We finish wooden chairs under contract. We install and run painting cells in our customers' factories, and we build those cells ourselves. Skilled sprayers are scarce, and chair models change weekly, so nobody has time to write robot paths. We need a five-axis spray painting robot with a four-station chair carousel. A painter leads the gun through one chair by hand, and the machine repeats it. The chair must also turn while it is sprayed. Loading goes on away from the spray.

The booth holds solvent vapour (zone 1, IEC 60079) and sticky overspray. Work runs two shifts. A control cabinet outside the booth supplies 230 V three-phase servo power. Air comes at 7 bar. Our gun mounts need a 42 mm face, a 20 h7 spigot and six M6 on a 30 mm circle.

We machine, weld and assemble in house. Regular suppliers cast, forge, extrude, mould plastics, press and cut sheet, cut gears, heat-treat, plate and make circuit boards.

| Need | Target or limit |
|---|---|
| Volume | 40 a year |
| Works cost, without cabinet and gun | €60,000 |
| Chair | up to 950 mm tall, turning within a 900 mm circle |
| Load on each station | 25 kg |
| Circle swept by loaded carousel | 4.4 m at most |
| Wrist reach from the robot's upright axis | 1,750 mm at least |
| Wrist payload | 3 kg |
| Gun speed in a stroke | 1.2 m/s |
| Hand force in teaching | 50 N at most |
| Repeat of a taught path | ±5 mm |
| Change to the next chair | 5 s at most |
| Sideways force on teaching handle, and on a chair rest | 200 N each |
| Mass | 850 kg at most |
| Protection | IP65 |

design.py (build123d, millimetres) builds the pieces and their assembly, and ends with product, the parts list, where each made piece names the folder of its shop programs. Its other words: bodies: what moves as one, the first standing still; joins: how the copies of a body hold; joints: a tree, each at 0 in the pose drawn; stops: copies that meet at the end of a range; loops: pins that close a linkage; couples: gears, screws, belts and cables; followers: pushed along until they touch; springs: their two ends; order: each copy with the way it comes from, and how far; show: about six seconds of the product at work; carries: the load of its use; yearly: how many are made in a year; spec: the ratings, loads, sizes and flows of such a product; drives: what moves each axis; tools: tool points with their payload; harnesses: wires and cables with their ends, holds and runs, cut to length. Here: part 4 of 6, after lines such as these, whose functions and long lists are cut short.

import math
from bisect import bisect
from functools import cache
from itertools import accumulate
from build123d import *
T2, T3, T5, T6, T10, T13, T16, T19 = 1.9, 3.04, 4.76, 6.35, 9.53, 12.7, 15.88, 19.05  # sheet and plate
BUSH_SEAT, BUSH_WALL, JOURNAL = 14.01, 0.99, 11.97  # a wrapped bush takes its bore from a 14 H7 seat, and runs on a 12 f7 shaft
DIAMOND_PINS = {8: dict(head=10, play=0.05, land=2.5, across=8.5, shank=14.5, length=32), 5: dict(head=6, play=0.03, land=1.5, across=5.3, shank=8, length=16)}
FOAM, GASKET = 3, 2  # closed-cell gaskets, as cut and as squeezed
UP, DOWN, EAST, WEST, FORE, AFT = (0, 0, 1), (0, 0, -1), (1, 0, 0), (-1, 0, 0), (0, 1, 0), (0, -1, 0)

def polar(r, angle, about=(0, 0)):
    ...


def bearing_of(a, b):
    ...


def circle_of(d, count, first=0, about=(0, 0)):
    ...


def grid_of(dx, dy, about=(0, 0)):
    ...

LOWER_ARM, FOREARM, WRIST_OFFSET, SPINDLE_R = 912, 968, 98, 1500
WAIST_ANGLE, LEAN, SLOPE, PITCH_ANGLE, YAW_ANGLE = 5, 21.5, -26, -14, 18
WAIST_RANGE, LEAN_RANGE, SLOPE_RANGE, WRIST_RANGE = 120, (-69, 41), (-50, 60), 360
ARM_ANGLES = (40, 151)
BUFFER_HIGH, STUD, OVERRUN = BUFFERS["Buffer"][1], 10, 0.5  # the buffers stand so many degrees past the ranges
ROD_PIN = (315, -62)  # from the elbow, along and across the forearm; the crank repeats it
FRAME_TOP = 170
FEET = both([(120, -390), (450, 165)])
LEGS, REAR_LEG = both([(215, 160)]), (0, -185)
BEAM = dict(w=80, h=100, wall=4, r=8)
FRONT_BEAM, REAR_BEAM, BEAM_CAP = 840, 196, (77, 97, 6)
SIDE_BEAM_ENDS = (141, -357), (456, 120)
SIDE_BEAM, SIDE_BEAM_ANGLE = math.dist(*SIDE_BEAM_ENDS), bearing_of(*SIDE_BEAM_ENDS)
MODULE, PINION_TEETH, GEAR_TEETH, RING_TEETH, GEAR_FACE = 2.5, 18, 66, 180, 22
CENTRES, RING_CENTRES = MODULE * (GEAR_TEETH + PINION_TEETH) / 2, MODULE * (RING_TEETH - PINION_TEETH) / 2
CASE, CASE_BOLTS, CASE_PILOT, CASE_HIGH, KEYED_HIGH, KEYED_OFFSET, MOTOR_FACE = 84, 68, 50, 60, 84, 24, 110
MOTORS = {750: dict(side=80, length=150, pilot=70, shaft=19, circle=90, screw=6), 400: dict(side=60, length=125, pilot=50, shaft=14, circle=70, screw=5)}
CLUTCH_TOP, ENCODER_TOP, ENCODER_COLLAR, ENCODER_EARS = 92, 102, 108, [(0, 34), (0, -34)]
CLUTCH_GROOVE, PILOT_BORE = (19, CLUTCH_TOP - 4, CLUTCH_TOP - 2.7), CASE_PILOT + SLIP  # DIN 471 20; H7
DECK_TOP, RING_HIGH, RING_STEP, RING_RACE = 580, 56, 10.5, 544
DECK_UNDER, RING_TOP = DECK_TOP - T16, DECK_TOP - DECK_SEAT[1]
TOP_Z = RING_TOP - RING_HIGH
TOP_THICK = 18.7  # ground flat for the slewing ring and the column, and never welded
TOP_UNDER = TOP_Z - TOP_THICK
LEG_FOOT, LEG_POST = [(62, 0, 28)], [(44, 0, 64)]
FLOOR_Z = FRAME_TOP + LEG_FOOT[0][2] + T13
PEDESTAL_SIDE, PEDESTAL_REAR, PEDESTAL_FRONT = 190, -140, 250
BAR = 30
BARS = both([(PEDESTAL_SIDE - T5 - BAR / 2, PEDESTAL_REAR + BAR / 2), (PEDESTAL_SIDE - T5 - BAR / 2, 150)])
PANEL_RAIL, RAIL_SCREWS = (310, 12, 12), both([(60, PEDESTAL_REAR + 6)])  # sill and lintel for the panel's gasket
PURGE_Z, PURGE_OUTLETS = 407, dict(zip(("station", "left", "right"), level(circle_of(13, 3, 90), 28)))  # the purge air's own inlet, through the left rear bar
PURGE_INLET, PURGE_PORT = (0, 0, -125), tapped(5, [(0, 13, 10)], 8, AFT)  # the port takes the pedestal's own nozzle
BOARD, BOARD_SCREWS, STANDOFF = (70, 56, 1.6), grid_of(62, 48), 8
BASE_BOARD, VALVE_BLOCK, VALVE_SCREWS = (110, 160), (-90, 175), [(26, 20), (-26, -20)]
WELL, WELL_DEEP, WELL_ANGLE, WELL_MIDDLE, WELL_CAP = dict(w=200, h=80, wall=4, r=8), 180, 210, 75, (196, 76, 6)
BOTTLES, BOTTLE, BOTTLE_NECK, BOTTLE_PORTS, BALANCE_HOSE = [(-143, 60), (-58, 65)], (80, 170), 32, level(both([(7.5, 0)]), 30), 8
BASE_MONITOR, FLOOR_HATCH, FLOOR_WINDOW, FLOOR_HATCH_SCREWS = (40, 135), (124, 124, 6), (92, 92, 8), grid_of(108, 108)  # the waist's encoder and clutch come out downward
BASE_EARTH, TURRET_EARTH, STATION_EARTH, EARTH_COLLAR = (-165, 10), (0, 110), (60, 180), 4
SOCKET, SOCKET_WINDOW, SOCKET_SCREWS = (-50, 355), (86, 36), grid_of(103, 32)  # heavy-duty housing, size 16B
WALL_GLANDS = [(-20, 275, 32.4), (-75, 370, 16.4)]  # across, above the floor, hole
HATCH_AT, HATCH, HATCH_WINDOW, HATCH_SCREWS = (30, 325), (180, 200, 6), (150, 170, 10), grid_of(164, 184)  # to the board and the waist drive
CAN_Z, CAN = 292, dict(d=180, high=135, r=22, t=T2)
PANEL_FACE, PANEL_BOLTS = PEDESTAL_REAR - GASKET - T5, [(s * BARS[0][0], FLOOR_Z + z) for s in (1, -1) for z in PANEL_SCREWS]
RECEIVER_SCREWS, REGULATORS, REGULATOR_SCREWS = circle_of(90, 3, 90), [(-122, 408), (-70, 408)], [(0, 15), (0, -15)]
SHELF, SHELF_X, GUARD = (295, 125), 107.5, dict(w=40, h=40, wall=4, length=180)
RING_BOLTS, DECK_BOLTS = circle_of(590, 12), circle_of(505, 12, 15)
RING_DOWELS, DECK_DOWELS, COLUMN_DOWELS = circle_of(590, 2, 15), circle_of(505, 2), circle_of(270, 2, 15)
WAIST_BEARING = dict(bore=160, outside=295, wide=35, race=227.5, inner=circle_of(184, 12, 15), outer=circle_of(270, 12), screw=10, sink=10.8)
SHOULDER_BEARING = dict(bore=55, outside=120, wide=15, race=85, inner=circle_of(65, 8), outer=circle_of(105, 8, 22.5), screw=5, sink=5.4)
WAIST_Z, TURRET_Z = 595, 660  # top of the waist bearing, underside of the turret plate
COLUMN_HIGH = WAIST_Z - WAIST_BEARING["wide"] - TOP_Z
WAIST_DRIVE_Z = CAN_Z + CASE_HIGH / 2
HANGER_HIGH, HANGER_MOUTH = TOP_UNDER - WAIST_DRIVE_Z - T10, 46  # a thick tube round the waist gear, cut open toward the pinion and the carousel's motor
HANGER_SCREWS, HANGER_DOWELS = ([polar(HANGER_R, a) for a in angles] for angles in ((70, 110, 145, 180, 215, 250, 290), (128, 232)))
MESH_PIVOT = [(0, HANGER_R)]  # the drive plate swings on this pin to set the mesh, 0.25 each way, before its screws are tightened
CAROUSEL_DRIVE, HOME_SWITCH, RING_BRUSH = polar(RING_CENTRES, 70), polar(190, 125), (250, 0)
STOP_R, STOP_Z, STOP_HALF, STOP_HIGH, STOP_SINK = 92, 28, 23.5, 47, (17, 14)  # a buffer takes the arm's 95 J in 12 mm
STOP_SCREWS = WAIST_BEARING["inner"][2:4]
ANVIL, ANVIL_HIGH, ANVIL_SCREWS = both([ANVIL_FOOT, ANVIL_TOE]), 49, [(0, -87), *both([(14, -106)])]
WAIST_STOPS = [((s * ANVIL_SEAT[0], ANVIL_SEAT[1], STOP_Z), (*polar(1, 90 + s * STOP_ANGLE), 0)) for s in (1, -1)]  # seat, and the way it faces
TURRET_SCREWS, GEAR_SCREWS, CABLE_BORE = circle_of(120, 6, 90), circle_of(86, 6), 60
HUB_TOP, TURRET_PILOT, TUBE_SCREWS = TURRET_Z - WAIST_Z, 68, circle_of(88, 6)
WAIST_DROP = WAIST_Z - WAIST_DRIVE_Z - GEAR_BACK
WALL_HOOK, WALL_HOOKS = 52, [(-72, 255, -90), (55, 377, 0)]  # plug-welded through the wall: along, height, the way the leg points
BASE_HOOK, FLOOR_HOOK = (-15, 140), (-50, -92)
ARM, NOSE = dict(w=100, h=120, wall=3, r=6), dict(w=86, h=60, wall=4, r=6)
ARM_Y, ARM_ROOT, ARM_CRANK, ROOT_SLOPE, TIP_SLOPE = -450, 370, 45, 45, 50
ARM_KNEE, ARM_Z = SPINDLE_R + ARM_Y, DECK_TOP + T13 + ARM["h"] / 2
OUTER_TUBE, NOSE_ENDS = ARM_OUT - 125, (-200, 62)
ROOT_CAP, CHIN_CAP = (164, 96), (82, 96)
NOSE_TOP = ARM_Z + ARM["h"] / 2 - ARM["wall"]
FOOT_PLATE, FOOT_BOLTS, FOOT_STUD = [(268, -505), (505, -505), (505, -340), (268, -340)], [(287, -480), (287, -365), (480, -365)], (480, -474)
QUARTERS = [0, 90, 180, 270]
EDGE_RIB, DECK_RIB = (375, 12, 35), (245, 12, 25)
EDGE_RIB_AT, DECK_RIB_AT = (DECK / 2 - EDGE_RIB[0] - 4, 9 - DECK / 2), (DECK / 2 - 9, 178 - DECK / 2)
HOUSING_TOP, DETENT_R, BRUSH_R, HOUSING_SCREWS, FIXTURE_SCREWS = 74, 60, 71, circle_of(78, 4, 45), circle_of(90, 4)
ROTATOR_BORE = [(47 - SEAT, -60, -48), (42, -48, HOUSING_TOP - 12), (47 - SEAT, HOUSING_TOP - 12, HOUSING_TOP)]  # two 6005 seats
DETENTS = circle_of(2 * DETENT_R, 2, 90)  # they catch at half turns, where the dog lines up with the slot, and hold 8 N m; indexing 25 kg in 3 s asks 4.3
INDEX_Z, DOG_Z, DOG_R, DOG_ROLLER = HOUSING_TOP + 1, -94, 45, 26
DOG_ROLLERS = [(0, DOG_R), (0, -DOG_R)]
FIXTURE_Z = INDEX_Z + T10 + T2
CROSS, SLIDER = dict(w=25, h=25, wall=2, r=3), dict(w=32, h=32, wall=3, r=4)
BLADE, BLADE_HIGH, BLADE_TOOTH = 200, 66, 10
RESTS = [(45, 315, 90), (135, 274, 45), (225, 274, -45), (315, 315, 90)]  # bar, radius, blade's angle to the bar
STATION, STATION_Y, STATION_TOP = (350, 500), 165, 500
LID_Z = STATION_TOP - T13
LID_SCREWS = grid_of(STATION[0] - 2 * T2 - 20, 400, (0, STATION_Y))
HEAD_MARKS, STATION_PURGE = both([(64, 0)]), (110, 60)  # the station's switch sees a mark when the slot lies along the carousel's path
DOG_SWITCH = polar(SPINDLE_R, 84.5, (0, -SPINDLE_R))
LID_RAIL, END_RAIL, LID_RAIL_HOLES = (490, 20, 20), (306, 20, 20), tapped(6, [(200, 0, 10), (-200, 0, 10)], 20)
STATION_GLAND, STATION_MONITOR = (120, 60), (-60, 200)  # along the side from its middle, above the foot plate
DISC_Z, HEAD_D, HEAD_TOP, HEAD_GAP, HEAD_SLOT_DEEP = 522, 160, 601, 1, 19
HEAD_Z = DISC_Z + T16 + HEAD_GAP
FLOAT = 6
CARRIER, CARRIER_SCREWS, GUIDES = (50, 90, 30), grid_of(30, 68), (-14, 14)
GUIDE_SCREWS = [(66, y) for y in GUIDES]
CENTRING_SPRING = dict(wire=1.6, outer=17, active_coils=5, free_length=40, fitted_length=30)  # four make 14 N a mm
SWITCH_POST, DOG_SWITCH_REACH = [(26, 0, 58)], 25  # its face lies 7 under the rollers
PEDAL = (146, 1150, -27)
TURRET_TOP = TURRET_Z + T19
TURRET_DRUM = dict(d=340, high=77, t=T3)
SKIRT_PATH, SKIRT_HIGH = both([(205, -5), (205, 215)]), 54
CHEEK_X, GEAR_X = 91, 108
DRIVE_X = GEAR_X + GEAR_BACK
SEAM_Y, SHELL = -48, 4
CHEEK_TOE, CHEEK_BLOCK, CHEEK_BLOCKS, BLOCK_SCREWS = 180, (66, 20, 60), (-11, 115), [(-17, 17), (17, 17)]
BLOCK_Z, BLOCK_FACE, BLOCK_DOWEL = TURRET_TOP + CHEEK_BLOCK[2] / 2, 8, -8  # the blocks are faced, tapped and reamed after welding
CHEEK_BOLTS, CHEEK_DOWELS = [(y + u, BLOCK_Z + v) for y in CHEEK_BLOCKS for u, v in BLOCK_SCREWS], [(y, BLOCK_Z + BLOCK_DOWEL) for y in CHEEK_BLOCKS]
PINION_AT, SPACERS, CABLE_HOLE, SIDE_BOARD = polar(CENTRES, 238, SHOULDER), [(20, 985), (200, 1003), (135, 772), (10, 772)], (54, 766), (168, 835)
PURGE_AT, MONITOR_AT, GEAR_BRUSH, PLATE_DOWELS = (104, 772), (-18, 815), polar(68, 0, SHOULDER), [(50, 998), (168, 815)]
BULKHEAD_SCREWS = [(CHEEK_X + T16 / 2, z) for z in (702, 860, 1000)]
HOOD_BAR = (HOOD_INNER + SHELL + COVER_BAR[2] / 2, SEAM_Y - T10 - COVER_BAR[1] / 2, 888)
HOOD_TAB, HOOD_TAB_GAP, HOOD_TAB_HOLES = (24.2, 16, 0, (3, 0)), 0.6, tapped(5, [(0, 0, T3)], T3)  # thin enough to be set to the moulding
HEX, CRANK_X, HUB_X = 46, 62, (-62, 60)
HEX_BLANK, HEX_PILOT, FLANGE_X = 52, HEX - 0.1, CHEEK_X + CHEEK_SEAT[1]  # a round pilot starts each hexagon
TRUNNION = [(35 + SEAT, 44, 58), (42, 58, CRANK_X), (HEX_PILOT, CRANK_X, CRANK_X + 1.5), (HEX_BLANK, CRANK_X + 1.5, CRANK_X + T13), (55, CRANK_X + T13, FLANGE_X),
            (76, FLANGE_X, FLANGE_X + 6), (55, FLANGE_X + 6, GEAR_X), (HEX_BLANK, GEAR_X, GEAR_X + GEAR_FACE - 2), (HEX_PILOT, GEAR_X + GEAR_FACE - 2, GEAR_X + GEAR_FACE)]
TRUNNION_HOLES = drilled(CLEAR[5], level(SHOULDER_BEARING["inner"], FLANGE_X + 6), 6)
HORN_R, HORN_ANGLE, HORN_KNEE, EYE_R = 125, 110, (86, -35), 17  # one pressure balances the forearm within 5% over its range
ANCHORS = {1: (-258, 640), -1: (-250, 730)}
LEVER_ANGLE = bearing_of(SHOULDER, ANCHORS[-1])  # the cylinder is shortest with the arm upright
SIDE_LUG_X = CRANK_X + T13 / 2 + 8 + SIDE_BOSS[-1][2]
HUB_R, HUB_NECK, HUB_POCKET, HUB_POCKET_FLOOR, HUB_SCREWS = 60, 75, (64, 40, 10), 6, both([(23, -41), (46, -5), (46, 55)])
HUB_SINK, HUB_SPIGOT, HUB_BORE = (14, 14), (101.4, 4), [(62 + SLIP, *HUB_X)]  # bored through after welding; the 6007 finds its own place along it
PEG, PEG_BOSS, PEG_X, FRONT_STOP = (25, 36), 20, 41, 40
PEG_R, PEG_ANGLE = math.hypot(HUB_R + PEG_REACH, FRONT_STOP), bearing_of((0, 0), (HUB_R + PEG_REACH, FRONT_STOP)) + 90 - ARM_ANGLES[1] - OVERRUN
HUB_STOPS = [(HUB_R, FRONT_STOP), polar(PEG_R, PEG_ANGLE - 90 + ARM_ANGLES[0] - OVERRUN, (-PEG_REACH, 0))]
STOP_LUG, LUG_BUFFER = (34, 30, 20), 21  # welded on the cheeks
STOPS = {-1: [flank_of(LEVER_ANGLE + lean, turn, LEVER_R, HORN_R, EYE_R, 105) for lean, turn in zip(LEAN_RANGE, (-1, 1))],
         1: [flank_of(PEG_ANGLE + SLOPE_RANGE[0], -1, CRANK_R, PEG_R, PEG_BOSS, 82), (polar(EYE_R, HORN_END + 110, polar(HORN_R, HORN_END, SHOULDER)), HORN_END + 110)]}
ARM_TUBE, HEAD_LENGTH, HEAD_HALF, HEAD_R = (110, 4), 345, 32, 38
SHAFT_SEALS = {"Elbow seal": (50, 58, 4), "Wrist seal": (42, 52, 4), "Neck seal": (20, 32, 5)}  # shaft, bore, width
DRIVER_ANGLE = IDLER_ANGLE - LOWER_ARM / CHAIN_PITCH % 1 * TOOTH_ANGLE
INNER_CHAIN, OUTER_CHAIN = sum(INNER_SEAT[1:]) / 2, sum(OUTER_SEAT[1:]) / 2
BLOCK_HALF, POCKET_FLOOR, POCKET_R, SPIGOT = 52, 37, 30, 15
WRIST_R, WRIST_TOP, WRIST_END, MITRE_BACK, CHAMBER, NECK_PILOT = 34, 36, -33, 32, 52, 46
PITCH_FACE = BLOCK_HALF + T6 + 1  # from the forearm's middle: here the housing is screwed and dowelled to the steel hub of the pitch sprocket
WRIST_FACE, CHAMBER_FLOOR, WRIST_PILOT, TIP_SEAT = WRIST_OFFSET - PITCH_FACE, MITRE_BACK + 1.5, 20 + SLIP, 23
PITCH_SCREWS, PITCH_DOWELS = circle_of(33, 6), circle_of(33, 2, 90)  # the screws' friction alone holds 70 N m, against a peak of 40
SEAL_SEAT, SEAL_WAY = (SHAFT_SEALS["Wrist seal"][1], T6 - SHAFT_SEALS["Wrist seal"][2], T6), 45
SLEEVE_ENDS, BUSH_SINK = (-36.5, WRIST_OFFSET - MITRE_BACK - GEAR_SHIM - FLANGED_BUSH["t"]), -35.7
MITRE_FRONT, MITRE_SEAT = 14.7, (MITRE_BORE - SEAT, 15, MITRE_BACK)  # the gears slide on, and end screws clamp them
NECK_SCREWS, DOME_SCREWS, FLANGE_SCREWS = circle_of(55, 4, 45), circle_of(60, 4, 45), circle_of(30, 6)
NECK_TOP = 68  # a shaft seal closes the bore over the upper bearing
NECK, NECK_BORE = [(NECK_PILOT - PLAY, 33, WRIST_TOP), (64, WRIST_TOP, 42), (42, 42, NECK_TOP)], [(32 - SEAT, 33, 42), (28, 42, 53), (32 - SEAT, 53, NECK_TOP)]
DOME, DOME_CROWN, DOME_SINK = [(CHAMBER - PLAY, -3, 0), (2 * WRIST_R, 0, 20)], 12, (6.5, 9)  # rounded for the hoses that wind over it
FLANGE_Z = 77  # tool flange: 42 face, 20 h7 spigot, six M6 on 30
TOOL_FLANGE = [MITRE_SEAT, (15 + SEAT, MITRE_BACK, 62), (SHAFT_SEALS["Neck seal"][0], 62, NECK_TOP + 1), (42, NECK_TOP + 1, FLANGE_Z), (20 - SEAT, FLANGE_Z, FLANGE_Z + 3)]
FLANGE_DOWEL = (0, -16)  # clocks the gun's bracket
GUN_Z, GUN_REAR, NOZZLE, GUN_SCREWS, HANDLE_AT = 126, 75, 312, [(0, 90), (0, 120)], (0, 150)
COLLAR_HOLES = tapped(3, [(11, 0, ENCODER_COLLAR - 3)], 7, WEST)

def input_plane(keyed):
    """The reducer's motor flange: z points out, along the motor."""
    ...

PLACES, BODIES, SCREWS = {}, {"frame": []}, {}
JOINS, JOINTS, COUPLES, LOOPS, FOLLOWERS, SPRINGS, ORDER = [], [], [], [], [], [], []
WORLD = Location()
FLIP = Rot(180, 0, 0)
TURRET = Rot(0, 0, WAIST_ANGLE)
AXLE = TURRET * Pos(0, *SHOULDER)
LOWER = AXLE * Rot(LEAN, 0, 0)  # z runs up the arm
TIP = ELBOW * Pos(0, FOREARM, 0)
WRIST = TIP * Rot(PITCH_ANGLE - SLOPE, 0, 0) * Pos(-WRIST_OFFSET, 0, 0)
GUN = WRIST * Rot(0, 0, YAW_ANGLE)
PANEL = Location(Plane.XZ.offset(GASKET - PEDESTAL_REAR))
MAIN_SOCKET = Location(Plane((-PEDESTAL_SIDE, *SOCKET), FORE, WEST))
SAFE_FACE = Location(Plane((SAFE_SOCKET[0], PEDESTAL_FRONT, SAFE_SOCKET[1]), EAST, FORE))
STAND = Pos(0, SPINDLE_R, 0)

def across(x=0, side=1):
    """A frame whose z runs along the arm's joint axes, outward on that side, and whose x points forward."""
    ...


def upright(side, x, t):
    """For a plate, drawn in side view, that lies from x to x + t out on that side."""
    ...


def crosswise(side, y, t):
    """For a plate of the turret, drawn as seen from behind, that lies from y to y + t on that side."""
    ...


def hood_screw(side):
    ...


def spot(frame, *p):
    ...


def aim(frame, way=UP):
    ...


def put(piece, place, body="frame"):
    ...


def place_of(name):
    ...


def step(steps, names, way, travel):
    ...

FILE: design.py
def fit(steps, piece, place, body="frame", way=UP, travel=60, **joins):
    """One copy, brought in along its own axis way, and joined (weld=, press=, ...) to copies that are there."""
    name = put(piece, place, body)
    step(steps, [name], aim(place, way), travel)
    for kind, others in joins.items():
        JOINS.extend([name, other, kind] for other in ([others] if isinstance(others, str) else others))
    return name


def group(steps, name, inner, way, travel):
    steps.append({"group": name, "steps": inner})
    step(steps, ["@" + name], way, travel)


def screws(steps, kind, m, length, frame, points, z, body="frame", sunk=0):
    """Screws whose heads bear at z of the frame and whose shanks point down it."""
    piece = {"ISO4762": "Cap screw", "ISO7380": "Button screw", "ISO10642": "Countersunk screw", "ISO4017": "Bolt", "ISO4026": "Set screw", "ROD": "Stud"}[kind] + f" M{m}x{length}"
    SCREWS[piece] = kind, m, length
    return step(steps, [put(piece, frame * Pos(x, y, z), body) for x, y in points], aim(frame), length + sunk + 3)


def hinge(name, on, moves, frame, way=UP, **more):
    JOINTS.append({"name": name, "type": "hinge", "on": on, "moves": moves, "at": spot(frame), "axis": aim(frame, way), **more})


def bearing(steps, size, place, outer_body, inner_body, way=UP, travel=40):
    return step(steps, [put(f"Bearing {size} outer", place, outer_body), put(f"Bearing {size} inner", place, inner_body)], aim(place, way), travel)


def pressed(*pairs):
    JOINS.extend([a, b, "press"] for a, b in pairs)


def dowels(steps, d, length, frame, points, z, into, body="frame"):
    """Pressed into a copy; each stands from z up the frame."""
    names = step(steps, [put(f"Dowel {d}x{length}", frame * Pos(x, y, z), body) for x, y in points], aim(frame), length)
    pressed(*((name, into) for name in names))


def diamond_pin(steps, piece, frame, at, into, body="frame"):
    """Pressed into a copy, with its relief toward the frame's axis."""
    fit(steps, piece, frame * Pos(*at) * Rot(0, 0, bearing_of((0, 0), at)), body, travel=35, press=into)


def meshed(gear, teeth, drive):
    """The drive's frame, turned until its pinion meshes with the gear; teeth is negative for a ring."""
    between = gear.inverse() * drive
    toward = bearing_of((0, 0), tuple(between.position))
    angle = toward + 180 + (180 + toward * teeth) / PINION_TEETH if teeth > 0 else toward + toward * teeth / PINION_TEETH
    return gear * Location(Plane(between.position, polar(1, angle), aim(between)))


def gearmotor(steps, name, on, frame, turning, kind):
    """Reducer and motor of one drive. Its output belongs to the body "<name> shaft"."""
    watts, ratio, keyed = REDUCERS[kind]
    flange, rotor, size = frame * Location(input_plane(keyed)), f"{name} rotor", MOTORS[watts]
    parts = [put(f"{kind} case", frame, on), put(f"{kind} input", flange, rotor), put(f"{kind} output", turning, f"{name} shaft")]
    unit = []
    step(unit, parts, UP, 10)
    roll = Rot(0, 0, SOCKET_SIDE.get(name, 0))
    motor = step(unit, [put(f"Motor {watts} W stator", flange * roll, on), put(f"Motor {watts} W rotor", flange, rotor)], aim(flange), 45)
    screws(unit, "ISO4762", size["screw"], 16, flange, circle_of(size["circle"], 4, 45), 8, on)
    group(steps, f"{name} gearmotor", unit, aim(frame), 115)
    hinge(f"{name} shaft", on, f"{name} shaft", frame)
    hinge(rotor, on, rotor, flange)
    COUPLES.append({"follows": rotor, "drive": f"{name} shaft", "ratio": ratio, "between": parts[1:], "unit": True})
    MOTOR_OF[name] = motor
    return parts[2]


def clutched_drive(steps, name, on, frame, shaft, kind):
    """Gearmotor, teaching clutch and arm-side encoder, threaded onto a shaft that is there."""
    turning, body = place_of(shaft), f"{name} shaft"  # the clutch is shut, so the reducer's output and the shaft are one body
    gearmotor(steps, name, on, frame, turning, kind)
    CLUTCH_OF[name], _ = step(steps, [put("Clutch housing", frame, on), put("Clutch hub", turning, body)], aim(frame), 50)
    screws(steps, "ISO4762", 6, 75, frame, grid_of(CASE_BOLTS, CASE_BOLTS), CASE_HIGH + 6, on)
    fit(steps, "Circlip", turning * Pos(0, 0, CLUTCH_GROOVE[1]), body, travel=25, snap=shaft)
    ENCODER_OF[name], _ = step(steps, [put("Encoder housing", frame, on), put("Encoder rotor", turning, body)], aim(frame), 20)
    screws(steps, "ISO4762", 3, 6, frame, ENCODER_EARS, CLUTCH_TOP + 2, on)
    screws(steps, "ISO4026", 3, 6, turning * Location(Plane(COLLAR_HOLES[0]["at"], UP, EAST)), [(0, 0)], 0, body)


def keyed_drive(steps, name, frame, turning, kind, shaft_steps):
    body = f"{name} shaft"
    gearmotor(steps, name, "frame", frame, turning, kind)
    screws(steps, "ISO4762", 6, 90 if name == "spindle" else 100, frame, grid_of(CASE_BOLTS, CASE_BOLTS), KEYED_HIGH)
    fit(shaft_steps, "Key 8x7x40", turning, body, EAST, 10)
    group(steps, body, shaft_steps, aim(frame, DOWN), 130)
    fit(steps, "Shaft washer", turning * Pos(0, 0, KEYED_HIGH), body, travel=10)
    screws(steps, "ISO4762", 8, 16, turning, [(0, 0)], KEYED_HIGH + 3, body)


def junction_board(steps, frame, body):
    step(steps, [put("Standoff", frame * Pos(x, y, 0), body) for x, y in BOARD_SCREWS], aim(frame), 10)
    fit(steps, "Turret board" if body == "turret" else "Pedestal board", frame * Pos(0, 0, STANDOFF), body, travel=20)
    screws(steps, "ISO4762", 3, 6, frame, BOARD_SCREWS, STANDOFF + BOARD[2], body)


def earth_stud(steps, name, frame, body="frame"):
    EARTH_OF[name] = fit(steps, "Earth stud", frame, body, travel=15)


def monitor(steps, name, frame, body="frame"):
    MONITOR_OF[name] = fit(steps, "Purge monitor", frame, body, travel=100)


def panel_rail(steps, face):
    fit(steps, "Panel rail", face * Pos(0, RAIL_SCREWS[0][1], PANEL_RAIL[2] / 2), travel=20)
    screws(steps, "ISO4762", 5, 20, face, RAIL_SCREWS, PANEL_RAIL[2])


def hatch(piece, gasket, face, points, on):
    fit(ORDER, gasket, face, travel=10, glue=on)
    fit(ORDER, piece, face * Pos(0, 0, GASKET), travel=10)
    screws(ORDER, "ISO4762", 4, 10, face, points, GASKET + T3)


def gland(steps, size, frame, wall):
    fit(steps, f"Gland M{size}", frame, travel=20)
    fit(steps, f"Gland nut M{size}", frame * Pos(0, 0, -wall) * FLIP, travel=100)


REDUCERS = {"Main reducer": (750, 40, False), "Wrist reducer": (400, 30, False), "Carousel gearbox": (750, 40, True), "Spindle gearbox": (400, 100, True)}
SOCKET_SIDE = {"shoulder": 180, "carousel": 90}
MOTOR_OF, CLUTCH_OF, ENCODER_OF, EARTH_OF, MONITOR_OF, NOZZLE_OF = {}, {}, {}, {}, {}, {}
HANDS = {-1: "left", 1: "right"}


def build_base():
    steps, beam_z = [], FRAME_TOP - T16 - BEAM["h"] / 2
    top = fit(steps, "Frame plate", Pos(0, 0, FRAME_TOP - T16))
    for piece, length, y in (("Front beam", FRONT_BEAM, SIDE_BEAM_ENDS[1][1] + BEAM["w"] / 2), ("Rear beam", REAR_BEAM, SIDE_BEAM_ENDS[0][1] - BEAM["w"] / 2)):
        beam = fit(steps, piece, Pos(0, y, beam_z), way=DOWN, weld=top)
        for side in (1, -1):
            fit(steps, "Beam cap", place_of(beam) * across(length / 2, side), weld=beam)
    for turn, way in ((0, DOWN), (180, UP)):
        fit(steps, "Side beam", Pos(0, 0, beam_z) * Rot(0, turn, 0) * Pos(*SIDE_BEAM_ENDS[0]) * Rot(0, 0, SIDE_BEAM_ANGLE), way=way, travel=110, weld=top)
    ORDER.extend(steps)
    step(ORDER, [put("Leg foot", Pos(x, y, FRAME_TOP)) for x, y in (*LEGS, REAR_LEG)], UP, 20)

    steps, base = [], Pos(0, 0, FLOOR_Z)
    floor = fit(steps, "Pedestal floor", Pos(0, 0, FLOOR_Z - T13))
    fit(steps, "Short hook", base * Pos(*BASE_HOOK) * Rot(0, 0, -90), weld=floor)
    fit(steps, "Long hook", base * Pos(*FLOOR_HOOK), weld=floor)
    wall = fit(steps, "Pedestal wall", base, weld=floor)
    for y, z, turn in WALL_HOOKS:
        fit(steps, "Wall hook", Pos(0, y, z) * across(-PEDESTAL_SIDE) * Rot(0, 0, turn), travel=20, weld=wall)
    for at in BARS:
        fit(steps, "Corner bar", base * Pos(*at), travel=300, weld=wall)
    for x, y in LEGS:
        fit(steps, "Leg post", base * Pos(x, y), weld=floor)
        side = math.copysign(1, x)
        fit(steps, "Leg gusset", base * Location(Plane((side * PEDESTAL_SIDE, y - 28 + side * T10 / 2, 0), (side, 0, 0), (0, -side, 0))), way=EAST, weld=[wall, floor])
    mouth = Rot(0, 0, WELL_ANGLE) * Pos(WELL_MIDDLE, 0, FLOOR_Z - T13)
    well = fit(steps, "Cable well", mouth * Rot(0, 0, 90) * Rot(0, 90, 0), way=EAST, weld=floor)
    fit(steps, "Well cap", mouth * Pos(0, 0, -WELL_DEEP) * FLIP, weld=well)
    for at in BOTTLES:
        fit(steps, "Air bottle", base * Pos(*at, -T13), way=DOWN, travel=40)
        fit(steps, "Bottle nut", base * Pos(*at), travel=30)
    group(ORDER, "pedestal", steps, UP, 200)
    screws(ORDER, "ISO4762", 16, 120, base, LEGS, LEG_POST[0][2])
    screws(ORDER, "ISO10642", 12, 55, base, [REAR_LEG], 0)
    junction_board(ORDER, base * Pos(*BASE_BOARD), "frame")
    earth_stud(ORDER, "pedestal", base * Pos(*BASE_EARTH))
    fit(ORDER, "Valve block", base * Pos(*VALVE_BLOCK) * Rot(0, 0, 180), travel=300)
    screws(ORDER, "ISO4762", 5, 16, base * Pos(*VALVE_BLOCK), VALVE_SCREWS, 6)
    manifold = Location(Plane((BARS[-1][0], PEDESTAL_REAR + BAR, PURGE_Z), WEST, FORE))
    fit(ORDER, "Purge manifold", manifold, travel=130)
    fit(ORDER, "Purge nozzle", manifold * Pos(PURGE_PORT[0]["at"]) * Rot(-90, 0, 0), travel=8)
    monitor(ORDER, "pedestal", base * Pos(*BASE_MONITOR) * Rot(0, 0, -90))
    panel_rail(ORDER, base)
    fit(ORDER, "Main socket", MAIN_SOCKET, travel=30)
    screws(ORDER, "ISO4762", 4, 10, MAIN_SOCKET, SOCKET_SCREWS, 4)
    fit(ORDER, "Safe socket", SAFE_FACE, travel=20)
    fit(ORDER, "Gland nut M25", SAFE_FACE * Pos(0, 0, -T5) * FLIP, travel=100)
    for x, z, d in WALL_GLANDS:
        gland(ORDER, int(d), Location(Plane((x, PEDESTAL_FRONT, z), EAST, FORE)), T5)

    steps, under = [], Pos(0, 0, TOP_UNDER)
    top = fit(steps, "Top plate", under)
    dowels(steps, 8, 32, under, [RING_DOWELS[0], COLUMN_DOWELS[0]], 0, top)
    for at in (RING_DOWELS[1], COLUMN_DOWELS[1]):
        diamond_pin(steps, "Diamond pin", Pos(0, 0, TOP_Z - DIAMOND_PINS[8]["shank"]), at, top)
    dowels(steps, 8, 32, under, HANGER_DOWELS, TOP_THICK - 32, top)
    panel_rail(steps, under * Rot(0, 180, 0))
    fit(steps, "Anvil", Pos(0, 0, TOP_Z))
    screws(steps, "ISO10642", 10, 30, under * Rot(0, 180, 0), ANVIL_SCREWS, 0)
    hanger = fit(steps, "Hanger", under * Pos(0, 0, -HANGER_HIGH), way=DOWN, travel=20)
    screws(steps, "ISO10642", 10, 35, WORLD, HANGER_SCREWS, TOP_Z)
    dowels(steps, 8, 32, Pos(0, 0, WAIST_DRIVE_Z) * Rot(0, 180, 0), MESH_PIVOT, -32, hanger)
    for at, way in WAIST_STOPS:
        fit(steps, "Waist buffer", Pos(0, 0, TOP_Z) * Location(Plane(at, UP, way)), travel=15)
    fit(steps, "Home switch", under * Pos(*HOME_SWITCH), way=DOWN, travel=80)
    fit(steps, "Column", Pos(0, 0, TOP_Z))
    inner, seat, gear_top = [], Pos(0, 0, TOP_Z + COLUMN_HIGH), TURRET * Pos(0, 0, WAIST_Z - WAIST_DROP)
    step(inner, [put("Waist bearing outer", seat), put("Waist bearing inner", TURRET * seat, "turret")], UP, 20)
    fit(inner, "Waist hub", TURRET * Pos(0, 0, WAIST_Z), "turret")
    screws(inner, "ISO4762", 10, 35, TURRET, WAIST_BEARING["inner"], WAIST_Z + 15, "turret")
    hanging = TURRET * seat * Rot(0, 180, 0)
    fit(inner, "Stop block", hanging, "turret")
    screws(inner, "ISO4762", 10, 45, hanging, STOP_SCREWS, STOP_HIGH - STOP_SINK[1], "turret", sunk=STOP_SINK[1])
    fit(inner, "Waist tube", gear_top, "turret", DOWN)
    screws(inner, "ISO10642", 8, 80, TURRET, TUBE_SCREWS, TURRET_Z, "turret")
    group(steps, "waist bearing and hub", inner, UP, 270)
    screws(steps, "ISO4762", 10, 90, WORLD, WAIST_BEARING["outer"], WAIST_Z - WAIST_BEARING["sink"])
    drive = under * Pos(*CAROUSEL_DRIVE) * Rot(0, 0, -90) * FLIP
    inner, turning = [], meshed(WORLD, -RING_TEETH, drive)
    fit(inner, "Carousel pinion", turning, "carousel shaft")
    keyed_drive(steps, "carousel", drive, turning, "Carousel gearbox", inner)
    gear = fit(steps, "Waist gear", gear_top * FLIP, "turret")
    screws(steps, "ISO4762", 8, 35, gear_top * FLIP, GEAR_SCREWS, GEAR_FACE, "turret")
    drive = Pos(CENTRES, 0, WAIST_DRIVE_Z) * Rot(0, 0, -90) * FLIP
    fit(steps, "Waist drive plate", Pos(0, 0, WAIST_DRIVE_Z), way=DOWN)
    screws(steps, "ISO4762", 10, 25, Pos(0, 0, WAIST_DRIVE_Z) * FLIP, [(x, -y) for x, y in HANGER_SCREWS], 0)
    shaft = fit(steps, "Pinion shaft", meshed(place_of(gear), GEAR_TEETH, drive), "waist shaft")
    clutched_drive(steps, "waist", "frame", drive, shaft, "Main reducer")
    COUPLES.append({"follows": "waist shaft", "drive": "waist", "ratio": GEAR_TEETH / PINION_TEETH, "between": [shaft, gear]})
    group(ORDER, "column", steps, UP, 320)
    screws(ORDER, "ISO10642", 10, 35, WORLD, BARS, TOP_Z)
    hinge("waist", "frame", "turret", Pos(0, 0, WAIST_Z), range=[-WAIST_RANGE - WAIST_ANGLE, WAIST_RANGE - WAIST_ANGLE])


def build_panel():
    steps, outside = [], PANEL * Pos(0, 0, T5)
    panel = fit(steps, "Rear panel", PANEL)
    fit(steps, "Motor can", outside * Pos(CENTRES, CAN_Z, CAN["high"]) * FLIP, way=DOWN, weld=panel)
    shelf_at = Pos(SHELF_X, PANEL_FACE - SHELF[1] / 2, CAN_Z + CAN["d"] / 2 + 1)
    shelf = fit(steps, "Drip shelf", shelf_at, way=AFT, travel=150, weld=panel)
    fit(steps, "Corner guard", shelf_at * Pos(SHELF[0] / 2 - 6, 6 - SHELF[1] / 2, -GUARD["length"]) * Rot(0, 0, 90), way=DOWN, weld=shelf)
    for piece, at, m, length, points in (("Air receiver", (-CENTRES, CAN_Z), 6, 16, RECEIVER_SCREWS), *(("Regulator", at, 4, 12, REGULATOR_SCREWS) for at in REGULATORS)):
        fit(steps, piece, outside * Pos(*at), travel=150)
        screws(steps, "ISO4762", m, length, PANEL * Pos(*at) * Rot(0, 180, 0), points, 0)
    fit(ORDER, "Panel gasket", PANEL * Pos(0, 0, -GASKET), travel=160, glue="Corner bar-1")
    group(ORDER, "rear panel", steps, AFT, 160)
    screws(ORDER, "ISO4762", 6, 16, PANEL, PANEL_BOLTS, T5)
    fit(ORDER, "Main plug", MAIN_SOCKET, travel=30)
    fit(ORDER, "Safe plug", SAFE_FACE, travel=30)
    hatch("Hatch", "Hatch gasket", Pos(0, *HATCH_AT) * across(PEDESTAL_SIDE), HATCH_SCREWS, "Pedestal wall-1")
    hatch("Floor hatch", "Floor gasket", Pos(CENTRES, 0, FLOOR_Z - T13) * FLIP, FLOOR_HATCH_SCREWS, "Pedestal floor-1")
    step(ORDER, [put("Levelling foot", Pos(x, y, 0) * Rot(0, 0, math.copysign(90, y))) for x, y in FEET], DOWN, 180)  # as it is lifted off its trestles
    step(ORDER, [put("Nut M20", Pos(x, y, FRAME_TOP)) for x, y in FEET], UP, 60)


def build_deck():
    step(ORDER, [put("Slewing ring outer", Pos(0, 0, TOP_Z)), put("Slewing ring inner", Pos(0, 0, TOP_Z), "carousel")], UP, 200)
    screws(ORDER, "ISO4017", 12, 60, WORLD, RING_BOLTS, TOP_Z + RING_HIGH - RING_STEP)
    steps = []
    deck = fit(steps, "Deck", Pos(0, 0, DECK_UNDER), "carousel")
    for turn in QUARTERS:
        fit(steps, "Edge rib", Rot(0, 0, turn) * Pos(*EDGE_RIB_AT, DECK_UNDER - EDGE_RIB[2] / 2), "carousel", DOWN, weld=deck)
        fit(steps, "Deck rib", Rot(0, 0, turn) * Pos(*DECK_RIB_AT, DECK_TOP + DECK_RIB[2] / 2) * Rot(0, 0, 90), "carousel", weld=deck)
    dowels(steps, 8, 32, Pos(0, 0, DECK_TOP) * FLIP, DECK_DOWELS[:1], 0, deck, "carousel")
    diamond_pin(steps, "Diamond pin", Pos(0, 0, DECK_TOP) * FLIP, DECK_DOWELS[1], deck, "carousel")
    fit(steps, "Deck seal", Pos(0, 0, DECK_TOP), "carousel", glue=deck)
    screws(steps, "ISO4762", 8, 12, Pos(*HOME_SWITCH, RING_TOP) * FLIP, [(0, 0)], 0, "carousel")  # the home switch's target
    group(ORDER, "deck", steps, UP, 200)
    screws(ORDER, "ISO4017", 12, 35, WORLD, DECK_BOLTS, DECK_TOP, "carousel")
    fit(ORDER, "Ring brush", Pos(*RING_BRUSH, TOP_UNDER + 24), way=DOWN, travel=35)
    hinge("carousel", "frame", "carousel", Pos(0, 0, DECK_TOP))
    COUPLES.append({"follows": "carousel shaft", "drive": "carousel", "ratio": -RING_TEETH / PINION_TEETH, "between": ["Carousel pinion-1", "Slewing ring inner-1"]})

def build_carousel_arm(number, turn):
    quarter, spindle, steps = Rot(0, 0, turn), f"spindle {number}", []
    root = quarter * Pos(0, ARM_Y, ARM_Z)
    knee = root * Pos(ARM_KNEE, 0, 0) * Rot(0, 0, ARM_CRANK)
    axis = quarter * Pos(SPINDLE_R, 0, NOSE_TOP)
    nose = axis * Rot(0, 0, ARM_CRANK)
    foot = fit(steps, "Arm foot", quarter * Pos(0, 0, DECK_TOP), "carousel")
    first = fit(steps, "Arm root", root, "carousel", weld=foot)
    fit(steps, "Root cap", root * Pos(ARM_ROOT, 0, 0) * Rot(0, ROOT_SLOPE - 90, 0), "carousel", weld=first)
    second = fit(steps, "Arm outer", knee, "carousel", EAST, weld=first)
    fit(steps, "Arm nose", nose * Pos(0, 0, -NOSE["h"] / 2), "carousel", EAST, 170, weld=second)
    fit(steps, "Chin cap", knee * Pos(OUTER_TUBE, 0, 0) * Rot(0, 90 + TIP_SLOPE, 0) * Pos(CHIN_CAP[0] / 2 + 6, 0, 0), "carousel", weld=second)
    screws(steps, "ROD", 12, 110, quarter * Pos(*FOOT_STUD, DECK_TOP + T13 - 0.5 - 110) * FLIP, [(0, 0)], 0, "carousel")
    group(ORDER, f"carousel arm {number}", steps, UP, 120)
    screws(ORDER, "ISO4017", 12, 25, quarter, FOOT_BOLTS, DECK_TOP + T13, "carousel")
    fit(ORDER, "Nut M12", quarter * Pos(*FOOT_STUD, DECK_UNDER) * FLIP, "carousel", travel=100)

    steps, balls = [], {}
    housing = fit(steps, "Rotator housing", nose, "carousel")
    for letter, at in zip("ab", DETENTS):
        detent, seat = f"detent {number}{letter}", nose * Pos(*at, HOUSING_TOP)
        _, balls[detent] = step(steps, [put("Plunger body", seat, "carousel"), put("Plunger ball", seat, detent)], DOWN, 30)
    fit(steps, "Earth brush", nose * Pos(-BRUSH_R, 0, HOUSING_TOP), "carousel", DOWN, 30)
    group(ORDER, f"rotator {number}", steps, UP, 80)
    screws(ORDER, "ISO4762", 8, 20, nose * FLIP, HOUSING_SCREWS, NOSE["wall"], "carousel", sunk=NOSE["h"])
    races = [bearing(ORDER, 6005, axis * Pos(0, 0, ROTATOR_BORE[0][1]), "carousel", spindle, DOWN)]
    fit(ORDER, "Spindle sleeve", axis, spindle, travel=130)
    races.append(bearing(ORDER, 6005, axis * Pos(0, 0, ROTATOR_BORE[2][1]), "carousel", spindle))
    steps = []
    shaft = fit(steps, "Spindle", axis, spindle)
    index = fit(steps, "Index disc", axis * Pos(0, 0, INDEX_Z), spindle, weld=shaft)
    group(ORDER, f"spindle and disc {number}", steps, UP, 190)
    pressed(*((outer, housing) for outer, _ in races), *((inner, shaft) for _, inner in races))
    fit(ORDER, "Spindle spacer", axis * Pos(0, 0, DOG_Z + T13), spindle, DOWN)
    fit(ORDER, "Dog", axis * Pos(0, 0, DOG_Z), spindle, DOWN)
    fit(ORDER, "Shaft washer", axis * Pos(0, 0, DOG_Z) * FLIP, spindle)
    screws(ORDER, "ISO4762", 8, 16, axis * Pos(0, 0, DOG_Z) * FLIP, [(0, 0)], 3, spindle)
    step(ORDER, [put("Cam follower", axis * Pos(x, y, DOG_Z), spindle) for x, y in DOG_ROLLERS], DOWN, 20)
    fit(ORDER, "Drum", axis * Pos(0, 0, FIXTURE_Z) * FLIP, spindle, DOWN, 100)
    steps, cross = [], axis * Pos(0, 0, FIXTURE_Z + T10 + CROSS["h"] / 2)
    hub = fit(steps, "Fixture hub", axis * Pos(0, 0, FIXTURE_Z), spindle)
    fit(steps, "Long bar", cross * Rot(0, 0, RESTS[0][0]), spindle, weld=hub)
    for angle, _, _ in RESTS[1::2]:
        fit(steps, "Short bar", cross * Rot(0, 0, angle) * Pos(CROSS["w"] / 2, 0, 0), spindle, weld=hub)
    group(ORDER, f"fixture {number}", steps, UP, 30)
    screws(ORDER, "ISO4762", 8, 20, axis, FIXTURE_SCREWS, FIXTURE_Z + T10, spindle)
    for angle, r, swivel in RESTS:
        steps, on_bar = [], cross * Rot(0, 0, angle) * Pos(r, 0, 0)
        sleeve = on_bar * Pos(0, 0, (CROSS["h"] - SLIDER["h"]) / 2 + SLIDER["wall"])
        slider = fit(steps, "Slider", sleeve, spindle)
        fit(steps, "Rest blade", sleeve * Pos(0, 0, SLIDER["h"] / 2) * Rot(0, 0, swivel) * Rot(90, 0, 0) * Pos(0, 0, -T5 / 2), spindle, FORE, weld=slider)
        fit(steps, "Weld nut", sleeve * Pos(0, 0, -SLIDER["h"] / 2) * FLIP, spindle, weld=slider)
        group(ORDER, f"rest {number} at {angle}", steps, aim(on_bar, EAST), 220)
        screws(ORDER, "ISO4017", 6, 12, on_bar * FLIP, [(0, 0)], CROSS["h"] / 2 + 12, spindle)
    hinge(spindle, "carousel", spindle, axis, holds_by=[balls[detent], index])
    for detent, ball in balls.items():
        JOINTS.append({"name": detent, "type": "slide", "on": "carousel", "moves": detent, "at": spot(place_of(ball)), "axis": DOWN, "range": [0, 3.5]})
        FOLLOWERS.append({"joint": detent, "between": [ball, index], "toward": -1})
    return cross * Pos(0, 0, CROSS["h"] / 2 + SLIDER["wall"] + BLADE_HIGH)


def build_floating_head(steps, disc_at):
    """Built upside down on the bench, then screwed onto the disc."""
    inner, middle, rim = [], disc_at * Pos(0, 0, T16 + CARRIER[2] / 2), disc_at * Pos(0, 0, HEAD_Z - DISC_Z)
    carrier = fit(inner, "Head carrier", middle, "spindle shaft")
    mouths = [middle * Pos(0, y) * across(CARRIER[0] / 2, side) for y in GUIDES for side in (1, -1)]
    for mouth in mouths:
        fit(inner, "Bush", mouth * Pos(0, 0, -13), "spindle shaft", press=carrier)
    fit(inner, "Drive head", rim, "head")
    for mouth in mouths:
        (spring,) = step(inner, [put("Centring spring", mouth, "spindle shaft")], DOWN, 30)
        SPRINGS.append({"copy": spring, "from": ["spindle shaft", spot(mouth)], "to": ["head", spot(mouth, 0, 0, CENTRING_SPRING["fitted_length"])]})
    for y in GUIDES:
        fit(inner, "Guide rod", middle * Pos(0, y) * across(), "head", travel=HEAD_D)
    screws(inner, "ISO4026", 5, 8, middle * FLIP, GUIDE_SCREWS, JOURNAL / 2 + 8, "head")
    group(steps, "floating head", inner, UP, 20)
    screws(steps, "ISO4762", 8, 30, disc_at * FLIP, CARRIER_SCREWS, 0, "spindle shaft")


def build_station():
    steps, middle = [], STAND * Pos(0, STATION_Y, 0)
    foot = fit(steps, "Station foot", middle)
    walls = [fit(steps, "Station back", middle * Pos(0, 0, T6), weld=foot)]
    walls.append(fit(steps, "Station front", middle * Pos(0, 0, T6) * Rot(0, 0, 180), way=(1, 1, 0), weld=[foot, walls[0]]))
    rails = middle * Pos(0, 0, LID_Z - GASKET - LID_RAIL[2] / 2)
    for wall, turn in zip(walls, (0, 180)):
        fit(steps, "Lid rail", rails * Rot(0, 0, turn) * Pos(LID_SCREWS[0][0], 0, 0) * Rot(0, 0, 90), weld=wall)
        fit(steps, "End rail", rails * Rot(0, 0, turn) * Pos(0, (STATION[1] - END_RAIL[1]) / 2 - T2, 0), weld=wall)
    gland(steps, 32, middle * Pos(0, STATION_GLAND[0], T6 + STATION_GLAND[1]) * across(STATION[0] / 2), T2)
    vent = middle * Pos(0, STATION_MONITOR[0], T6 + STATION_MONITOR[1]) * across(STATION[0] / 2)
    monitor(steps, "station", vent * Pos(0, 0, -T2) * Rot(0, 180, 0))
    fit(steps, "Gland nut M16", vent, travel=20)
    fit(steps, "Lid gasket", STAND * Pos(0, 0, LID_Z - GASKET), travel=10, glue="Lid rail-1")
    lid, inner, under = [], [], STAND * Pos(0, 0, LID_Z)
    drive, disc_at = under * Rot(0, 0, 90) * FLIP, STAND * Pos(0, 0, DISC_Z)
    top = fit(lid, "Station lid", under)
    post = STAND * Pos(*DOG_SWITCH, STATION_TOP)
    fit(lid, "Switch post", post, weld=top)
    fit(lid, "Dog switch", post * Pos(0, 0, SWITCH_POST[0][2]))
    fit(lid, "Shaft seal", STAND * Pos(0, 0, STATION_TOP - 8), travel=10, press=top)
    earth_stud(lid, "station", under * Pos(*STATION_EARTH) * FLIP)
    fit(lid, "Station switch", under * Pos(*HEAD_MARKS[0]), way=DOWN, travel=30)
    NOZZLE_OF["station"] = fit(lid, "Purge nozzle", under * Pos(*STATION_PURGE) * FLIP)
    shaft = fit(inner, "Station shaft", drive, "spindle shaft")
    fit(inner, "Drive disc", disc_at * Rot(0, 0, 90), "spindle shaft", weld=shaft)
    screws(inner, "ISO4762", 8, 16, disc_at * FLIP, HEAD_MARKS, 0, "spindle shaft")
    build_floating_head(inner, disc_at * Rot(0, 0, 90))
    keyed_drive(lid, "spindle", drive, drive, "Spindle gearbox", inner)
    JOINTS.append({"name": "float", "type": "slide", "on": "spindle shaft", "moves": "head", "at": spot(place_of("Head carrier-1")), "axis": aim(place_of("Head carrier-1"), EAST),
                   "range": [-FLOAT, FLOAT], "after": {"carousel": 45}})
    group(steps, "station drive", lid, UP, 140)
    screws(steps, "ISO4762", 6, 25, STAND, LID_SCREWS, STATION_TOP)
    group(ORDER, "station", steps, EAST, 300)
    FOLLOWERS.append({"joint": "spindle 2", "between": ["Cam follower-3", "Drive head-1"], "pushed": True})
    fit(ORDER, "Pedal", Pos(*PEDAL[:2]) * Rot(0, 0, PEDAL[2]))


def build_turret_plate():
    steps = []
    base = fit(steps, "Turret plate", TURRET * Pos(0, 0, TURRET_Z), "turret")
    fit(steps, "Turret drum", TURRET * Pos(0, 0, TURRET_Z - TURRET_DRUM["high"]), "turret", DOWN, weld=base)
    fit(steps, "Turret skirt", TURRET * Pos(0, 0, TURRET_Z - SKIRT_HIGH), "turret", DOWN, 90, weld=base)
    fit(steps, "Waist stack", TURRET * Pos(0, 0, TURRET_TOP), "turret", weld=base)
    lug = fit(steps, "Anchor lug", TURRET * across(-T13 / 2), "turret", WEST, 120, weld=base)
    fit(steps, "Short hook", TURRET * Pos(0, -182, 700) * across(T13 / 2) * Rot(0, 0, 180), "turret", weld=lug)
    fit(steps, "Pin boss", TURRET * Pos(0, *ANCHORS[1]) * across(T13 / 2), "turret", weld=lug)
    seats = [TURRET * Pos(side * (CHEEK_X - BLOCK_FACE), along, BLOCK_Z) * Rot(0, 0, side * 90) for side in (1, -1) for along in CHEEK_BLOCKS]
    blocks = [fit(steps, "Cheek block", seat, "turret", weld=base) for seat in seats]
    for seat, name in zip(seats, blocks):
        dowels(steps, 8, 32, seat * Location(Plane.XZ), [(0, BLOCK_DOWEL)], BLOCK_FACE - 17, name, "turret")
    group(ORDER, "turret plate", steps, UP, 120)
    screws(ORDER, "ISO4762", 10, 35, TURRET, TURRET_SCREWS, TURRET_TOP, "turret")
    earth_stud(ORDER, "turret", TURRET * Pos(*TURRET_EARTH, TURRET_TOP), "turret")


def build_cheek(side, joint, wrist_joint, body, link_frame, lever):
    """One side of the turret, built on the bench: a main drive and a wrist drive on one cheek."""
    steps, hand = [], HANDS[side]
    cheek = fit(steps, f"{hand.title()} cheek", TURRET * upright(side, CHEEK_X, T16), "turret")
    seats = [TURRET * Location(Plane((side * (CHEEK_X - LUG_BUFFER), *polar(BUFFER_HIGH, angle, at)), (-side, 0, 0), (0, *polar(-1, angle)))) for at, angle in STOPS[side]]
    for seat in seats:
        fit(steps, "Stop lug", seat * Pos(-LUG_BUFFER, 0, -STOP_LUG[2] / 2), "turret", EAST, weld=cheek)
    for seat in seats:
        fit(steps, "Buffer", seat, "turret", travel=15)
    dowels(steps, 10, 50, TURRET * across(DRIVE_X, side), [(y, side * z) for y, z in PLATE_DOWELS], -50, cheek, "turret")
    monitor(steps, hand, TURRET * Pos(0, *MONITOR_AT) * across(CHEEK_X + T16, side) * Rot(0, 0, side * 90), "turret")
    inward, turning = across(-FLANGE_X, -side), link_frame * across(0, side)
    step(steps, [put("Shoulder bearing outer", AXLE * inward, "turret"), put("Shoulder bearing inner", link_frame * inward, body)], aim(AXLE * inward), 40)
    screws(steps, "ISO4762", 5, 20, AXLE * inward, SHOULDER_BEARING["outer"], SHOULDER_BEARING["wide"] - SHOULDER_BEARING["sink"], "turret")
    trunnion = fit(steps, "Trunnion", turning, body, travel=80)
    screws(steps, "ISO4762", 5, 16, turning, SHOULDER_BEARING["inner"], TRUNNION_HOLES[0]["at"][2], body)
    gear = fit(steps, "Shoulder gear", turning * Pos(0, 0, GEAR_X), body, press=trunnion)
    fit(steps, "Needle bearing", turning * Pos(0, 0, TRUNNION[0][1]), body, DOWN, press=trunnion)
    inner, plane = [], link_frame * upright(side, CRANK_X, T13)
    arm = fit(inner, lever, plane, body)
    if side > 0:
        fit(inner, "Pin boss", plane * Pos(*ROD_PIN) * FLIP, body, weld=arm)
        fit(inner, "Stop peg", plane * Pos(*polar(PEG_R, PEG_ANGLE)) * FLIP, body, weld=arm)
    group(steps, f"{joint} lever", inner, aim(turning, DOWN), 45)
    pressed((arm, trunnion))
    if side > 0:
        outer, race = bearing(steps, 6007, turning * Pos(0, 0, TRUNNION[0][1]), "lower arm", body, DOWN)
        JOINS.extend([[race, trunnion, "press"], [outer, "Arm hub-1", "glue"]])  # medium-strength bearing retainer, which sets once the cheeks are tight
    else:
        fit(steps, "Centring ring", turning * Pos(0, 0, TRUNNION[0][1]), body, DOWN, glue=trunnion)
    outer_face = TURRET * across(DRIVE_X, side)
    step(steps, [put("Spacer", TURRET * Pos(0, y, z) * across(CHEEK_X + T16, side), "turret") for y, z in SPACERS], aim(outer_face), 40)
    fit(steps, "Drive plate", TURRET * upright(side, DRIVE_X - T10, T10), "turret", (0, 0, side))
    screws(steps, "ISO4762", 8, 50, outer_face, [(y, side * z) for y, z in SPACERS], 0, "turret")
    fit(steps, "Gear brush", TURRET * Pos(0, *GEAR_BRUSH) * across(GEAR_X + GEAR_FACE, side) * FLIP, "turret", DOWN, 30)
    NOZZLE_OF[hand] = fit(steps, "Purge nozzle", TURRET * Pos(0, *PURGE_AT) * across(DRIVE_X, side), "turret")
    junction_board(steps, TURRET * Pos(0, *SIDE_BOARD) * across(DRIVE_X, side), "turret")
    drive = TURRET * Pos(0, *PINION_AT) * across(DRIVE_X, side) * Rot(0, 0, 180)
    shaft = fit(steps, "Pinion shaft", meshed(place_of(gear), GEAR_TEETH, drive), f"{joint} shaft")
    clutched_drive(steps, joint, "turret", drive, shaft, "Main reducer")
    COUPLES.append({"follows": f"{joint} shaft", "drive": joint, "ratio": -side * GEAR_TEETH / PINION_TEETH, "between": [shaft, gear]})
    timed = AXLE * Rot(DRIVER_ANGLE, 0, 0)
    shaft = fit(steps, "Wrist drive shaft", timed * across(DRIVE_X, side), f"{wrist_joint} shaft", travel=150)
    clutched_drive(steps, wrist_joint, "turret", AXLE * across(DRIVE_X, side) * Rot(0, 0, 180), shaft, "Wrist reducer")
    sprocket = fit(steps, "Sprocket", timed * across(INNER_CHAIN, side), f"{wrist_joint} shaft", DOWN, press=shaft)
    inner = []
    wall = fit(inner, "Bulkhead", crosswise(side, SEAM_Y - T10, T10), "turret")
    fit(inner, "Cover bar", TURRET * Location(Plane((side * HOOD_BAR[0], *HOOD_BAR[1:]), UP, EAST)), "turret", FORE, weld=wall)
    fit(inner, "Hood tab", hood_screw(side) * Pos(0, 0, -SHELL - HOOD_TAB_GAP - T3), "turret", WEST, weld=wall)
    if side < 0:
        lug = fit(inner, "Side lug", TURRET * upright(side, SIDE_LUG_X, T13), "turret", WEST, weld=wall)
        fit(inner, "Side boss", TURRET * Pos(0, *ANCHORS[side]) * across(-SIDE_LUG_X), "turret", weld=lug)
    group(steps, f"{joint} bulkhead", inner, aim(TURRET, AFT), 170)
    screws(steps, "ISO4762", 6, 20, TURRET * Location(Plane.XZ), [(side * x, z) for x, z in BULKHEAD_SCREWS], T10 - SEAM_Y, "turret")
    anchor = build_balancer(steps, side, joint.title(), body, arm, HORN_ANGLE if side > 0 else LEVER_ANGLE + LEAN)
    group(ORDER, f"{joint} cheek", steps, aim(outer_face), 170)
    screws(ORDER, "ISO4762", 10, 35, TURRET * across(CHEEK_X, side), [(y, side * z) for y, z in CHEEK_BOLTS], T16, "turret")
    fit(ORDER, "Shoulder screw 12x16", anchor, "turret", travel=35)
    return sprocket


def chain(piece, frame, body, follows, drive, sprockets):
    name = put(piece, frame, body)
    ORDER.append({"put": [name], "in_place": "threaded"})
    COUPLES.append({"follows": follows, "drive": drive, "between": sprockets, "belt": name})


def build_lower_arm():
    steps, body = [], "lower arm"
    hub = fit(steps, "Arm hub", LOWER * across(), body)
    tube = fit(steps, "Arm tube", LOWER * Pos(0, 0, HUB_NECK), body, weld=hub)  # TIG
    fit(steps, "Elbow head", LOWER * Location(Plane((0, 0, LOWER_ARM - HEAD_LENGTH), UP, EAST)), body, EAST, weld=tube)
    for at in HUB_STOPS:
        fit(steps, "Buffer", LOWER * Pos(PEG_X, *at) * Rot(-90, 0, 0), body, travel=15)
    group(ORDER, "lower arm", steps, aim(TURRET, EAST), 90)
    screws(ORDER, "ISO4762", 8, 120, LOWER * across(), HUB_SCREWS, HUB_X[1] - HUB_SINK[1], body)
    hinge("shoulder", "turret", body, AXLE, EAST, range=[a - LEAN for a in LEAN_RANGE], after={"elbow": (sum(ARM_ANGLES) + sum(LEAN_RANGE)) / 2 - 90 - SLOPE})
    hinge("elbow", "turret", "crank", AXLE, EAST, range=[a - SLOPE for a in SLOPE_RANGE], after={"shoulder": -LEAN})


def build_wrist(steps, tip):
    """Onto the forearm, on the bench. Gives the sprockets of pitch and yaw."""
    timed = TIP * Rot(PITCH_ANGLE - SLOPE, 0, 0)
    races = [bearing(steps, 6005, TIP * across(TIP_SEAT, side), "forearm", "wrist") for side in (1, -1)]
    hollow = timed * across(0, -1)
    sleeve = fit(steps, "Pitch sleeve", hollow, "wrist", DOWN, 130)
    pressed(*((outer, tip) for outer, _ in races), *((race, sleeve) for _, race in races))
    fit(steps, "Pitch spacer", hollow, "wrist")
    hub = fit(steps, "Pitch hub", hollow * Pos(0, 0, OUTER_CHAIN), "wrist", press=sleeve)
    dowels(steps, 4, 10, hollow, PITCH_DOWELS, PITCH_FACE - 5, hub, "wrist")
    for mouth in (Pos(0, 0, BUSH_SINK) * FLIP, Pos(0, 0, SLEEVE_ENDS[1])):
        fit(steps, "Flanged bush", hollow * mouth, "wrist", press=sleeve)
    shaft = fit(steps, "Yaw shaft", timed * across(), "mitre shaft", travel=150)
    return {-1: hub, 1: fit(steps, "Sprocket", timed * across(OUTER_CHAIN), "mitre shaft", press=shaft)}


def gear_screw(steps, gear, body):
    face = place_of(gear) * Pos(0, 0, MITRE_FRONT) * FLIP
    fit(steps, "Gear washer", face, body, travel=5)
    screws(steps, "ISO4762", 4, 8, face, [(0, 0)], 1, body)


def build_hand():
    fit(ORDER, "Wrist seal", TIP * across(BLOCK_HALF + SEAL_SEAT[1], -1), "forearm", press="Seal cover-1")
    fit(ORDER, "Wrist housing", WRIST, "wrist", WEST)
    screws(ORDER, "ISO4762", 4, 10, WRIST * across(0, -1), PITCH_SCREWS, -CHAMBER_FLOOR, "wrist", sunk=CHAMBER_FLOOR - WRIST_END)
    fit(ORDER, "Gear shim", WRIST * across(MITRE_BACK), "mitre shaft", DOWN, 80)
    driver = fit(ORDER, "Mitre gear", WRIST * across(), "mitre shaft", DOWN, 80)
    gear_screw(ORDER, driver, "mitre shaft")
    steps = []
    neck = fit(steps, "Wrist neck", WRIST, "wrist")
    races = [bearing(steps, 6002, WRIST * Pos(0, 0, NECK_BORE[2][1]), "wrist", "flange")]
    fit(steps, "Neck seal", WRIST * Pos(0, 0, NECK_TOP - SHAFT_SEALS["Neck seal"][2]), "wrist", press=neck)
    flange = fit(steps, "Tool flange", GUN, "flange")  # a tubular anvil backs the inner ring through the open neck
    races.append(bearing(steps, 6002, WRIST * Pos(0, 0, NECK_BORE[0][1]), "wrist", "flange", DOWN))  # by a drift that bears on both rings
    fit(steps, "Shim ring", GUN * Pos(0, 0, MITRE_BACK), "flange", DOWN)
    driven = fit(steps, "Mitre gear", GUN, "flange", DOWN)
    gear_screw(steps, driven, "flange")
    pressed(*((outer, neck) for outer, _ in races), *((flange, race) for _, race in races))
    group(ORDER, "wrist neck", steps, aim(WRIST), 40)
    screws(ORDER, "ISO4762", 4, 12, WRIST, NECK_SCREWS, 42, "wrist")
    dome = WRIST * across(-WRIST_END, -1)
    fit(ORDER, "Wrist dome", dome, "wrist")
    screws(ORDER, "ISO4762", 3, 16, dome, DOME_SCREWS, DOME_SINK[1], "wrist")
    steps, deck = [], GUN * Pos(0, 0, FLANGE_Z)
    diamond_pin(ORDER, "Diamond pin 5x16", GUN * Pos(0, 0, TOOL_FLANGE[-2][1]), FLANGE_DOWEL, flange, "flange")
    fit(steps, "Gun bracket", deck, "flange")
    step(steps, [put("Spray gun", GUN, "flange"), put("Air cap", GUN, "flange")], aim(GUN), 30)
    screws(steps, "ISO4762", 5, 30, deck * Rot(0, 180, 0), GUN_SCREWS, 0, "flange")
    group(ORDER, "gun", steps, aim(GUN), 30)
    screws(ORDER, "ISO4762", 6, 25, deck, FLANGE_SCREWS, T19, "flange")
    steps = []
    fit(steps, "Handle pin", deck * Pos(*HANDLE_AT), "flange")
    screws(steps, "ROD", 8, 30, deck, [HANDLE_AT], 15, "flange")
    group(ORDER, "handle", steps, aim(GUN, DOWN), 20)
    hinge("pitch", "forearm", "wrist", TIP, EAST, range=[-WRIST_RANGE, WRIST_RANGE])
    hinge("yaw", "wrist", "flange", WRIST, range=[-WRIST_RANGE, WRIST_RANGE])
    hinge("mitre shaft", "wrist", "mitre shaft", TIP, EAST)
    COUPLES.append({"follows": "mitre shaft", "drive": "yaw", "ratio": -1, "between": [driver, driven]})
